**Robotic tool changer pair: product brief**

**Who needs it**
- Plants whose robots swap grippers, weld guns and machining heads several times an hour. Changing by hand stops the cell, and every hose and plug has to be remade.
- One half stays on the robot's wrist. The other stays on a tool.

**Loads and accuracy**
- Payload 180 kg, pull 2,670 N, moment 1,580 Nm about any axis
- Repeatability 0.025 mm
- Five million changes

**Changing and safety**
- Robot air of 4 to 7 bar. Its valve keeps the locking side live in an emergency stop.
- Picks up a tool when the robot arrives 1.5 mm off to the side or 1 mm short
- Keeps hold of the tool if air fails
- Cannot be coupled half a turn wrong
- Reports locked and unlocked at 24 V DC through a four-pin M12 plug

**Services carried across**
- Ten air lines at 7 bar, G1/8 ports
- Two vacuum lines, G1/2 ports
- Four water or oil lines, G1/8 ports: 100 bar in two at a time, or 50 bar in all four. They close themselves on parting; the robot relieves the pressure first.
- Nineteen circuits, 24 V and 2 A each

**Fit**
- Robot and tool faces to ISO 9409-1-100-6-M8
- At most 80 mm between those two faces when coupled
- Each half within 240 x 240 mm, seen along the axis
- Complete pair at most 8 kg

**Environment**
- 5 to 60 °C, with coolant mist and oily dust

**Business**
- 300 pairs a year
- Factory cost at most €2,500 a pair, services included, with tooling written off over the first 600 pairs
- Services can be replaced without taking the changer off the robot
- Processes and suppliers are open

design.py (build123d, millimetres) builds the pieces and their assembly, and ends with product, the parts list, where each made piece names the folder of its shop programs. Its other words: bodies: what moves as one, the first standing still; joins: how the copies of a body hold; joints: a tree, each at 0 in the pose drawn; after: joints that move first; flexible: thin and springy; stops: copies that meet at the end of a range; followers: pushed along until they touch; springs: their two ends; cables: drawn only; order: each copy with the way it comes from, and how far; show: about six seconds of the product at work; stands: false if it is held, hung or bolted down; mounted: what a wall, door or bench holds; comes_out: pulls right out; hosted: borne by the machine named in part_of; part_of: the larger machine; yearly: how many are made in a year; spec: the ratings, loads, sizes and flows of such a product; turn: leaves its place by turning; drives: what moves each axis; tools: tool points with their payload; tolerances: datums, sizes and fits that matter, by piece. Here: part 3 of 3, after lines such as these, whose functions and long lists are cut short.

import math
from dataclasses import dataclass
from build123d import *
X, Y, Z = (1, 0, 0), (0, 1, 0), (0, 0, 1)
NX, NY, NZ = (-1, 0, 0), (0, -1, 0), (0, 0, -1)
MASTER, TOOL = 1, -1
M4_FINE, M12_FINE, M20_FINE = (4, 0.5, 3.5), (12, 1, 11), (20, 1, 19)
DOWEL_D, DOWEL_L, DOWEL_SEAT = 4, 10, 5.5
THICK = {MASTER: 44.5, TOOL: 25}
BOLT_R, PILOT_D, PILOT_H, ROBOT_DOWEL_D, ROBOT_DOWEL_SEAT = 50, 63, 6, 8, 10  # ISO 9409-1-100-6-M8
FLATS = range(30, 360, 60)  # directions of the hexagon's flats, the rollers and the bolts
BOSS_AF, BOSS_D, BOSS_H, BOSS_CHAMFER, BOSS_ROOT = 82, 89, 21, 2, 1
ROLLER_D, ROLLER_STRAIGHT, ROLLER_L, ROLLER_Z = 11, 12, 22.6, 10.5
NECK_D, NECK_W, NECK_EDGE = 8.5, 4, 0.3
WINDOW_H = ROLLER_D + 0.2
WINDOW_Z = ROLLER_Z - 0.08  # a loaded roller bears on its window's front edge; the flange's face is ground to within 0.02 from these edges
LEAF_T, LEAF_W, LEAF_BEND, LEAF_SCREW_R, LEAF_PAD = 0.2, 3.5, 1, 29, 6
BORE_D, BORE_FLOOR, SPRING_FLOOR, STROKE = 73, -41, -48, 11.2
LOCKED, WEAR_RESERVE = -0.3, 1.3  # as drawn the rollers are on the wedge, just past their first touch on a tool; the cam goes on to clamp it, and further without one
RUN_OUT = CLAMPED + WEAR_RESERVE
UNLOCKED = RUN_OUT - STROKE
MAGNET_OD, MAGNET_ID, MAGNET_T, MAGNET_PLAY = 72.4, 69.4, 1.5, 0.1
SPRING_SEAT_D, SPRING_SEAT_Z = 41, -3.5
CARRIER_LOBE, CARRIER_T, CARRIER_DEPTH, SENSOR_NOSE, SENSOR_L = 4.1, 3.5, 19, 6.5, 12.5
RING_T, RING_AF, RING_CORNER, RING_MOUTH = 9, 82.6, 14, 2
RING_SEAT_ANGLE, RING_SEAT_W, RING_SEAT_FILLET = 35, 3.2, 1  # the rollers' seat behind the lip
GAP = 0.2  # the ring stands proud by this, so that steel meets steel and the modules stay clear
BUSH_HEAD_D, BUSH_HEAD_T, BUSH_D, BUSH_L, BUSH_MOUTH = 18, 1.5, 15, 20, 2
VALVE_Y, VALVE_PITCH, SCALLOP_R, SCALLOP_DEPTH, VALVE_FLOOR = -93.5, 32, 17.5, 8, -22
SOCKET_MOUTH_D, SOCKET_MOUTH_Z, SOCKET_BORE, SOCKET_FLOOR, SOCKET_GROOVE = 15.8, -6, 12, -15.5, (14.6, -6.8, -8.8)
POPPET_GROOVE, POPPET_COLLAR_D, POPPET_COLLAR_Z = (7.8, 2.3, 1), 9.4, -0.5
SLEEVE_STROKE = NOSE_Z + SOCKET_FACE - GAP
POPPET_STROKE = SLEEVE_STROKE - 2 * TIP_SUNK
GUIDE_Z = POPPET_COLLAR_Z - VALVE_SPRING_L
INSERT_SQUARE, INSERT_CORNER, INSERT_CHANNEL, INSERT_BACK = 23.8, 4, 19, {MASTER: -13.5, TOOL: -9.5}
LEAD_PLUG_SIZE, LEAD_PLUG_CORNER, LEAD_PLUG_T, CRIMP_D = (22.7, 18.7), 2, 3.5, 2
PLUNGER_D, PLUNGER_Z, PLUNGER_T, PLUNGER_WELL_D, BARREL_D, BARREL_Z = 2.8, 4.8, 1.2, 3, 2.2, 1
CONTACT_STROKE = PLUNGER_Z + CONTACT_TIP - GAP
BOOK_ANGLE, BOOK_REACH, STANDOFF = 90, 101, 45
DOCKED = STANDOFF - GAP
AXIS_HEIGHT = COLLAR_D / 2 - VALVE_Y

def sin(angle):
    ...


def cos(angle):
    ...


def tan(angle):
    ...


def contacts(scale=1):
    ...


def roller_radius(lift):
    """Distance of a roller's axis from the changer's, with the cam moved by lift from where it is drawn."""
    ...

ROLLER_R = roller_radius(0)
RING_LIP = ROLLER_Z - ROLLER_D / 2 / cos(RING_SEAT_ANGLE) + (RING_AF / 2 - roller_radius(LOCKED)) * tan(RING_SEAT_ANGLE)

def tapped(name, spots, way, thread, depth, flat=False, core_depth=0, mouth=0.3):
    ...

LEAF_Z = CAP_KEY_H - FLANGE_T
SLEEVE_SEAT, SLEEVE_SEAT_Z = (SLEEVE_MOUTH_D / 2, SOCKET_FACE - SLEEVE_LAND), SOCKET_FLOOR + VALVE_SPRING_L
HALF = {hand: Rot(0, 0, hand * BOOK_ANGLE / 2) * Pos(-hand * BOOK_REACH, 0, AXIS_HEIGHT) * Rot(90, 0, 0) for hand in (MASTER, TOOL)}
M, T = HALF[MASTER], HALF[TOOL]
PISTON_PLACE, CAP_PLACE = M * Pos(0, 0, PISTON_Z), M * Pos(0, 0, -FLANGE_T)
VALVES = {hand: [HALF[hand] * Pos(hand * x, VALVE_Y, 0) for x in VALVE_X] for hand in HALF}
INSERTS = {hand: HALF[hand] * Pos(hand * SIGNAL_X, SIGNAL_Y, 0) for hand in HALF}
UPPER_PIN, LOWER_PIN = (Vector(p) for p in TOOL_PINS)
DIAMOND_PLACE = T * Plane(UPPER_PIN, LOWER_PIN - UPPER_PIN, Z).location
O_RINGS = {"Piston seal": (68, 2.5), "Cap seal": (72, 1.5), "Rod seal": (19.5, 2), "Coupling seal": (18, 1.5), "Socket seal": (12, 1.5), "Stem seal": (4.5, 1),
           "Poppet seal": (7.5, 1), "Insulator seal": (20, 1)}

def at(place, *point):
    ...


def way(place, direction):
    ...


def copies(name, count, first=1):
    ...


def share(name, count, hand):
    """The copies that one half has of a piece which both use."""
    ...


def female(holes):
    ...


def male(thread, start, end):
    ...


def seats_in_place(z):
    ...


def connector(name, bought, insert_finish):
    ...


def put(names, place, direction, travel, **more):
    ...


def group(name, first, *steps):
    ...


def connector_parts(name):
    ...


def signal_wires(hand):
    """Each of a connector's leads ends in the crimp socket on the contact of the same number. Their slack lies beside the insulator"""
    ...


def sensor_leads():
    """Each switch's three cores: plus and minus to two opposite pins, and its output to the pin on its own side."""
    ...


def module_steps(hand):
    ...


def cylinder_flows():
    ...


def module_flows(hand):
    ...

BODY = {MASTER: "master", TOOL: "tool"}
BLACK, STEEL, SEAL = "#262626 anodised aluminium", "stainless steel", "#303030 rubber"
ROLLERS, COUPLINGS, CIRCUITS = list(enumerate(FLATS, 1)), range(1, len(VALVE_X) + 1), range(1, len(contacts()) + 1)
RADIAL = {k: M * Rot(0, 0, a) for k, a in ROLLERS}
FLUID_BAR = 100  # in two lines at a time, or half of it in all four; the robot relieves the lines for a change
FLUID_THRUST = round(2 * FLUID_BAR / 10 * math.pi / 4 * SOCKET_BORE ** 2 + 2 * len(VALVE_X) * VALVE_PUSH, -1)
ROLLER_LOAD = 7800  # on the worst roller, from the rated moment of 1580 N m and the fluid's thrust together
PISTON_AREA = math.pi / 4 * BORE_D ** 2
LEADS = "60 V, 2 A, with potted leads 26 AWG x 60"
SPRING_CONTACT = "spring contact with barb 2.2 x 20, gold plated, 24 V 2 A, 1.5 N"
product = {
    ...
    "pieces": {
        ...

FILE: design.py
        **{name: {"bought": size, "finish": "blackened steel"} for name, size in {
            "Boss screw": "ISO4762 M4x16", "Cam screw": "ISO10642 M8x20", "Leaf screw": "ISO7380 M2.5x4", "Carrier screw": "ISO4762 M2.5x8",
            "Cover screw": "ISO4762 M2.5x6", "Ring screw": "ISO4762 M5x12", "Tie screw": "ISO4762 M6x40", "Drilling plug": "ISO4026 M4x4",
            "Top screw": "ISO4762 M4x12", "Side screw": "ISO4762 M4x30", "Fluid screw": "ISO4762 M4x16", "Signal screw": "ISO4762 M4x40",
            "Signal cover screw": "ISO10642 M2.5x6"}.items()},
        **{f"{name} dowel": {"bought": f"ISO2338 {DOWEL_D}x{DOWEL_L}"} for name in ("Disc", "Ledge", "Side", "Signal")},
        "Robot bolt": {"bought": "ISO4762 M8x45", "finish": "blackened steel", "hosted": True},
        "Robot dowel": {"bought": f"ISO2338 {ROBOT_DOWEL_D}x20"},
        "Sensor nut": {"bought": "thin nut M4x0.5, 7 across flats, sold with the sensor", "material": "stainless steel", "finish": STEEL,
                       "threads": female(tapped("thread", [(0, 0, 0)], Z, M4_FINE, 2))},
        **{name: {"bought": f"ORING {bore}x{cord}", "material": "rubber NBR"} for name, (bore, cord) in O_RINGS.items()},
        "V-seal": {"bought": "V-ring seal 20 x 27.5, silicone", "material": "silicone", "finish": "#d8d4d0 rubber"},
        "Guide band": {"bought": "piston guide band 73 x 70 x 3, filled PTFE, split", "material": "PTFE", "finish": "brown plastic", "flexible": True},
        "Piston magnet": {"bought": f"piston ring magnet {MAGNET_OD} x {MAGNET_ID} x {MAGNET_T}, bonded ferrite 0.25 T, magnetised along", "material": "ferrite",
                          "finish": "dark grey plastic", "grams": 1.8},
        "Circlip": {"bought": "bore circlip DIN 472 13 x 1, groove 13.6 x 1.1, stainless", "material": "stainless spring steel 301", "finish": STEEL, "grams": 0.45, "flexible": True},
        "Lock sensor": {"bought": "magnetic cylinder sensor M4x0.5, unipolar Hall, on at 3 mT, PNP, 24 V DC 100 mA, three-core lead", "material": "stainless steel",
                        "finish": STEEL, "grams": 1.5, "threads": male(M4_FINE, 0, SENSOR_L)},
        "Contact barrel": {"bought": SPRING_CONTACT, "material": "brass, gold plated", "finish": "gold"},
        "Contact plunger": {"bought": SPRING_CONTACT, "material": "brass, gold plated", "finish": "gold"},
        "Contact pin": {"bought": "press-in contact pin with shoulder and barb 1.9 x 9, gold plated, 24 V 2 A", "material": "brass, gold plated", "finish": "gold"},
        "Crimp socket": {"bought": "crimp socket contact with barb 2 x 3.5 for a 1.2 pin, gold plated, 24 V 2 A", "material": "brass, gold plated", "finish": "gold"},
        **connector("Sensor plug", "circular connector M12 A, 4 pins, male, panel, 250 V, 4 A", "black plastic"),
        **connector("Signal plug", f"circular connector, 19 pins, male, panel M12x1, {LEADS}", "black plastic"),
        **connector("Signal socket", f"circular connector, 19 pins, female, panel M12x1, {LEADS}", "dark grey plastic"),
    },
    "bodies": {
        "master": ["Master body-1"],
        "piston": ["Piston-1", "Piston rod-1", "Piston seal-1", "Guide band-1", "Piston magnet-1", "Cam-1", "Cam screw-1"],
        **{f"roller {k}": [f"Roller-{k}"] for k, a in ROLLERS},
        **{f"sleeve {k}": [f"Valve sleeve-{k}", f"Sleeve seal-{k}"] for k in COUPLINGS},
        **{f"plunger {k}": [f"Contact plunger-{k}"] for k in CIRCUITS},
        "tool": ["Tool body-1", "Lock ring-1", "Tool top manifold-1", "Tool side manifold-1", "Fluid block-2", "Tool signal housing-1", "Tool insulator-1", "Signal cover-2", "Signal gasket-2",
                 *connector_parts("Signal socket"), *copies("Contact pin", len(CIRCUITS)), "Guide pin-1", "Diamond pin-1", "Tie screw-2", "Lead plug-2", "Insulator seal-2",
                 *[c for name in ("Ring screw", "Valve plug", "Poppet guide", "Circlip") for c in copies(name, 4)],
                 *[c for name, count in (("Disc dowel", 1), ("Ledge dowel", 4), ("Side dowel", 2), ("Signal dowel", 2), ("Top screw", 4), ("Side screw", 2), ("Fluid screw", 4),
                                         ("Signal screw", 2), ("Signal cover screw", 4), ("Valve spring", 4), ("Coupling seal", 4), ("Crimp socket", len(CIRCUITS)))
                   for c in share(name, count, TOOL)]],
        **{f"poppet {k}": [f"Valve poppet-{k}", f"Poppet seal-{k}"] for k in COUPLINGS},
    },
    # Every screw, the rod and the stems are set in removable threadlocker, the connectors and the two drilling plugs in thread sealant; neither is listed
    "joins": [
        *[[c, "Master body-1", "press"] for c in (*copies("Guide bush", 2), "Robot dowel-1")],
        *[[c, "Tool body-1", "press"] for c in ("Guide pin-1", "Diamond pin-1")],
        *[[c, f"{BODY[hand].capitalize()} body-1", "press"] for hand in HALF
          for name, count in (("Disc dowel", 1), ("Ledge dowel", 4), ("Side dowel", 2), ("Signal dowel", 2)) for c in share(name, count, hand)],
        ["Rod bush-1", "Cylinder cap-1", "press"], ["Piston magnet-1", "Piston-1", "glue"], ["V-seal-1", "Master insulator-1", "press"],
        *[[f"Sleeve seal-{k}", f"Valve sleeve-{k}", "overmould"] for k in COUPLINGS],
        *[[c, "Master insulator-1", "press"] for c in copies("Contact barrel", len(CIRCUITS))],
        *[[f"{name} {part}-1", f"{name} insert-1", "press"] for name in ("Sensor plug", "Signal plug", "Signal socket") for part in ("shell", "contacts")],  # by their maker
        *[[c, "Tool insulator-1", "press"] for c in copies("Contact pin", len(CIRCUITS))],
        *[[c, other, "press"] for n, (hand, contact) in enumerate(((MASTER, "Contact barrel"), (TOOL, "Contact pin")), 1)
          for k, c in enumerate(share("Crimp socket", len(CIRCUITS), hand), 1) for other in (f"Lead plug-{n}", f"{contact}-{k}")],
    ],
    "tolerances": {**{f"{BODY[hand].capitalize()} insulator": seats_in_place(INSERT_BACK[hand] + 1) for hand in HALF}, "Lead plug": seats_in_place(-LEAD_PLUG_T / 2)},
    "joints": [
        {"name": "lock", "type": "slide", "on": "master", "moves": "piston", "at": at(PISTON_PLACE, 0, 0, 0), "axis": way(M, Z), "range": [UNLOCKED, RUN_OUT]},
        *[{"name": f"roller {k}", "type": "slide", "on": "master", "moves": f"roller {k}", "at": at(RADIAL[k], ROLLER_R, 0, ROLLER_Z), "axis": way(RADIAL[k], X),
           "range": [roller_radius(lift) - ROLLER_R for lift in (UNLOCKED, RUN_OUT)]} for k, a in ROLLERS],
        {"name": "dock", "type": "turn-slide", "on": "master", "moves": "tool", "comes_out": True, "at": [0, -STANDOFF * sin(BOOK_ANGLE / 2), AXIS_HEIGHT],
         "axis": way(M, NZ), "about": list(NZ), "range": {"turn": [0, BOOK_ANGLE], "slide": [0, DOCKED]}, "after": {"lock": UNLOCKED, "dock.turn": BOOK_ANGLE}},
        *[{"name": f"sleeve {k}", "type": "slide", "on": "master", "moves": f"sleeve {k}", "at": at(VALVES[MASTER][k - 1], 0, 0, SLEEVE_SEAT_Z), "axis": way(M, NZ),
           "range": [0, SLEEVE_STROKE]} for k in COUPLINGS],
        *[{"name": f"poppet {k}", "type": "slide", "on": "tool", "moves": f"poppet {k}", "at": at(VALVES[TOOL][k - 1], 0, 0, GUIDE_Z), "axis": way(T, NZ),
           "range": [0, POPPET_STROKE]} for k in COUPLINGS],
        *[{"name": f"contact {k}", "type": "slide", "on": "master", "moves": f"plunger {k}", "at": at(INSERTS[MASTER], x, y, BARREL_Z), "axis": way(M, NZ),
           "range": [0, CONTACT_STROKE]} for k, (x, y) in zip(CIRCUITS, contacts())],
    ],
    "stops": [
        {"joint": "lock", "at": UNLOCKED, "between": ["Piston-1", "Master body-1"]},
        {"joint": "lock", "at": RUN_OUT, "between": ["Piston-1", "Cylinder cap-1"]},
    ],
    "followers": [  # a contact's spring is inside the bought unit
        *[{"joint": f"roller {k}", "between": [f"Roller-{k}", "Cam-1"], "toward": -1} for k, a in ROLLERS],
        *[{"joint": f"sleeve {k}", "between": [f"Valve sleeve-{k}", f"Valve plug-{k}"], "toward": -1} for k in COUPLINGS],
        *[{"joint": f"poppet {k}", "between": [f"Valve poppet-{k}", f"Valve stem-{k}"], "toward": -1} for k in COUPLINGS],
        *[{"joint": f"contact {k}", "between": [f"Contact plunger-{k}", f"Contact pin-{k}"], "toward": -1} for k in CIRCUITS],
    ],

    "springs": [
        {"copy": "Lock spring-1", "from": ["master", at(M, 0, 0, SPRING_FLOOR)], "to": ["piston", at(PISTON_PLACE, 0, 0, SPRING_SEAT_Z)]},
        *[{"copy": f"Roller spring-{k}", "from": ["master", at(RADIAL[k], LEAF_SCREW_R, 0, LEAF_Z)], "to": [f"roller {k}", at(RADIAL[k], ROLLER_R + NECK_D / 2, 0, ROLLER_Z)]} for k, a in ROLLERS],
        *[{"copy": f"Valve spring-{k}", "from": ["master", at(p, 0, 0, SOCKET_FLOOR)], "to": [f"sleeve {k}", at(p, 0, 0, SLEEVE_SEAT_Z)]} for k, p in enumerate(VALVES[MASTER], 1)],
        *[{"copy": f"Valve spring-{k + 4}", "from": ["tool", at(p, 0, 0, GUIDE_Z)], "to": [f"poppet {k}", at(p, 0, 0, POPPET_COLLAR_Z)]} for k, p in enumerate(VALVES[TOOL], 1)],
    ],
    # The cylinder gives its rated force at 4 bar and its peak at 7 bar
    "drives": [{"joint": "lock", "by": ["Master body-1", "Piston-1"], "rated": round(0.4 * PISTON_AREA), "peak": round(0.7 * PISTON_AREA), "speed": 40}],
    "tools": [{"on": "Tool body-1", "at": at(T, 0, 0, -THICK[TOOL]), "payload_kg": 180}],
    # Supplies, all from the robot:
    #   air, 4 to 7 bar, from its spring-return four-way valve to the two G1/8 ports; an emergency stop leaves the lock port live
    #   24 V circuits are extra-low voltage, and fused in the robot's cabinet
    #   24 V DC, 0.2 A, on the M12 plug's pins 1 and 3 feeds both lock sensors; "locked" returns on pin 4 and "unlocked" on pin 2
    #   19 through circuits, 24 V 2 A each: signal plug, lead, crimp socket, spring contact, pin, crimp socket, lead, signal socket
    "cables": [*sensor_leads(), *signal_wires(MASTER), *signal_wires(TOOL)],
    # A signal connector is screwed in with its leads hanging free out of the open room; their sockets are then pushed into the lead plug.
    # The switches' leads are soldered to the M12 plug on the bench, through the gasket, and the carrier is set on a gauge ring before the cover goes on.
    "order": [
        {"put": ["Master body-1"]},
        put("Drilling plug-1", M, Z, 20), put("Drilling plug-2", M, X, 8), put(copies("Guide bush", 2), M, Z, 24),
        put("Disc dowel-1", M, Z, 22), put("Robot dowel-1", M, NZ, 14), put("Lock spring-1", M, Z, 50),
        group("piston", "Piston-1", put("Piston magnet-1", M, Z, 6), put("Piston seal-1", M, Z, 8), put("Guide band-1", M, NZ, 8), put("Piston rod-1", M, Z, 15)),
        put("@piston", M, Z, 45),
        group("cap", "Cylinder cap-1", put("Rod seal-1", M, Z, 10), put("Rod bush-1", M, Z, 8), put("Cap seal-1", M, Z, 8)),
        put("@cap", M, Z, 28), put("Lock boss-1", M, Z, 24), put(copies("Boss screw", 2), M, Z, 45),
        put(copies("Robot bolt", len(FLATS)), M, Z, 70),  # their heads pass the rollers only when the lock is open
        *[step for k, a in ROLLERS for step in (
            group(f"roller {k}", f"Roller-{k}", put(f"Roller spring-{k}", RADIAL[k], (cos(47), 0, sin(47)), 10)),
            {"put": [f"@roller {k}"], "path": [way(RADIAL[k], (-10.5, 0, 0)), way(M, (0, 0, 35))]})],
        put(copies("Leaf screw", 6), M, Z, 40),
        put("Cam-1", M, Z, 24, aside={f"Roller-{k}": way(RADIAL[k], (0.8, 0, 0)) for k, a in ROLLERS}), put("Cam screw-1", M, Z, 26),
        group("sensors", "Sensor carrier-1", put(copies("Lock sensor", 2), M, NX, 12), put(copies("Sensor nut", 2), M, NX, 6)),
        put("@sensors", M, NX, 28), put("Carrier screw-1", M, NX, 26),
        group("sensor cover", "Sensor cover-1", put(connector_parts("Sensor plug"), M, NX, 10), put("Sensor gasket-1", M, X, 6)),
        put("@sensor cover", M, NX, 10), put(copies("Cover screw", 3), M, NX, 12),
        *module_steps(MASTER),
        put(copies("Small port seal", 4) + copies("Vacuum seal", 2) + copies("Side port seal", 6) + ["V-seal-1"], M, Z, 6),
        group("tool plate", "Tool body-1",
              put("Disc dowel-2", T, Z, 18), put("Lock ring-1", T, Z, 12), put(copies("Ring screw", 4), T, NZ, 24),
              put(["Guide pin-1", "Diamond pin-1"], T, Z, 26), *module_steps(TOOL)),
        put("@tool plate", T, X, 60),
    ],
    "show": [
        {"move": {"lock": UNLOCKED}, "seconds": 1},
        {"move": {"dock.turn": BOOK_ANGLE}, "seconds": 1.5},
        {"move": {"dock.slide": DOCKED}, "seconds": 1},
        {"move": {"lock": LOCKED}, "seconds": 0.6},
        {"move": {"lock": UNLOCKED}, "seconds": 0.6},
        {"move": {"dock.slide": 0}, "seconds": 0.8},
        {"move": {"dock.turn": 0}, "seconds": 1},
        {"move": {"lock": 0}, "seconds": 0.6},
    ],
    "spec": {
        "grams": 7000,
        "volts": 24,
        "mates": [*[[f"{half} body-1", "PCD 100"] for half in ("Master", "Tool")], ["Master body-1", "G1/8"], ["Fluid block-1", "G1/8"],
                  *[[f"{half} top manifold-1", "G1/2"] for half in ("Master", "Tool")], *[[f"{half} side manifold-1", "G1/8"] for half in ("Master", "Tool")]],
        "loads": [{"in": "Master body-1", "bar": 7}, *[{"in": c, "bar": FLUID_BAR} for c in ("Fluid block-1", "Valve socket-1", "Valve plug-1")],
                  {"on": "Lock boss-1", "newtons": 2670 + FLUID_THRUST, "way": way(M, Z), "at": at(M, 0, 0, BOSS_H)},  # rated pull, and the fluid's thrust
                  {"on": "Lock boss-1", "newtons": ROLLER_LOAD, "way": way(M, Z), "at": at(RADIAL[1], ROLLER_R, 0, WINDOW_Z + WINDOW_H / 2)},
                  {"on": "Lock ring-1", "newtons": ROLLER_LOAD, "way": way(T, Z), "at": at(T, 0, RING_AF / 2 + 0.5, GAP - RING_LIP - 0.5 * tan(RING_SEAT_ANGLE))},
                  *[{"on": f"Fluid block-{n}", "newtons": FLUID_THRUST, "way": way(HALF[hand], NZ), "at": at(HALF[hand], VALVE_PITCH, VALVE_Y, -SCALLOP_DEPTH)}
                    for n, hand in enumerate(HALF, 1)],  # two neighbouring lines, and all valve springs
                  *[{"on": pin, "newtons": 11300, "way": way(DIAMOND_PLACE, Y), "at": at(T * Pos(spot), 0, 0, 2 * BUSH_MOUTH)}
                    for pin, spot in (("Diamond pin-1", UPPER_PIN), ("Guide pin-1", LOWER_PIN))]],  # rated torque
        "flows": [*cylinder_flows(), *module_flows(MASTER), *module_flows(TOOL)],
    },
}
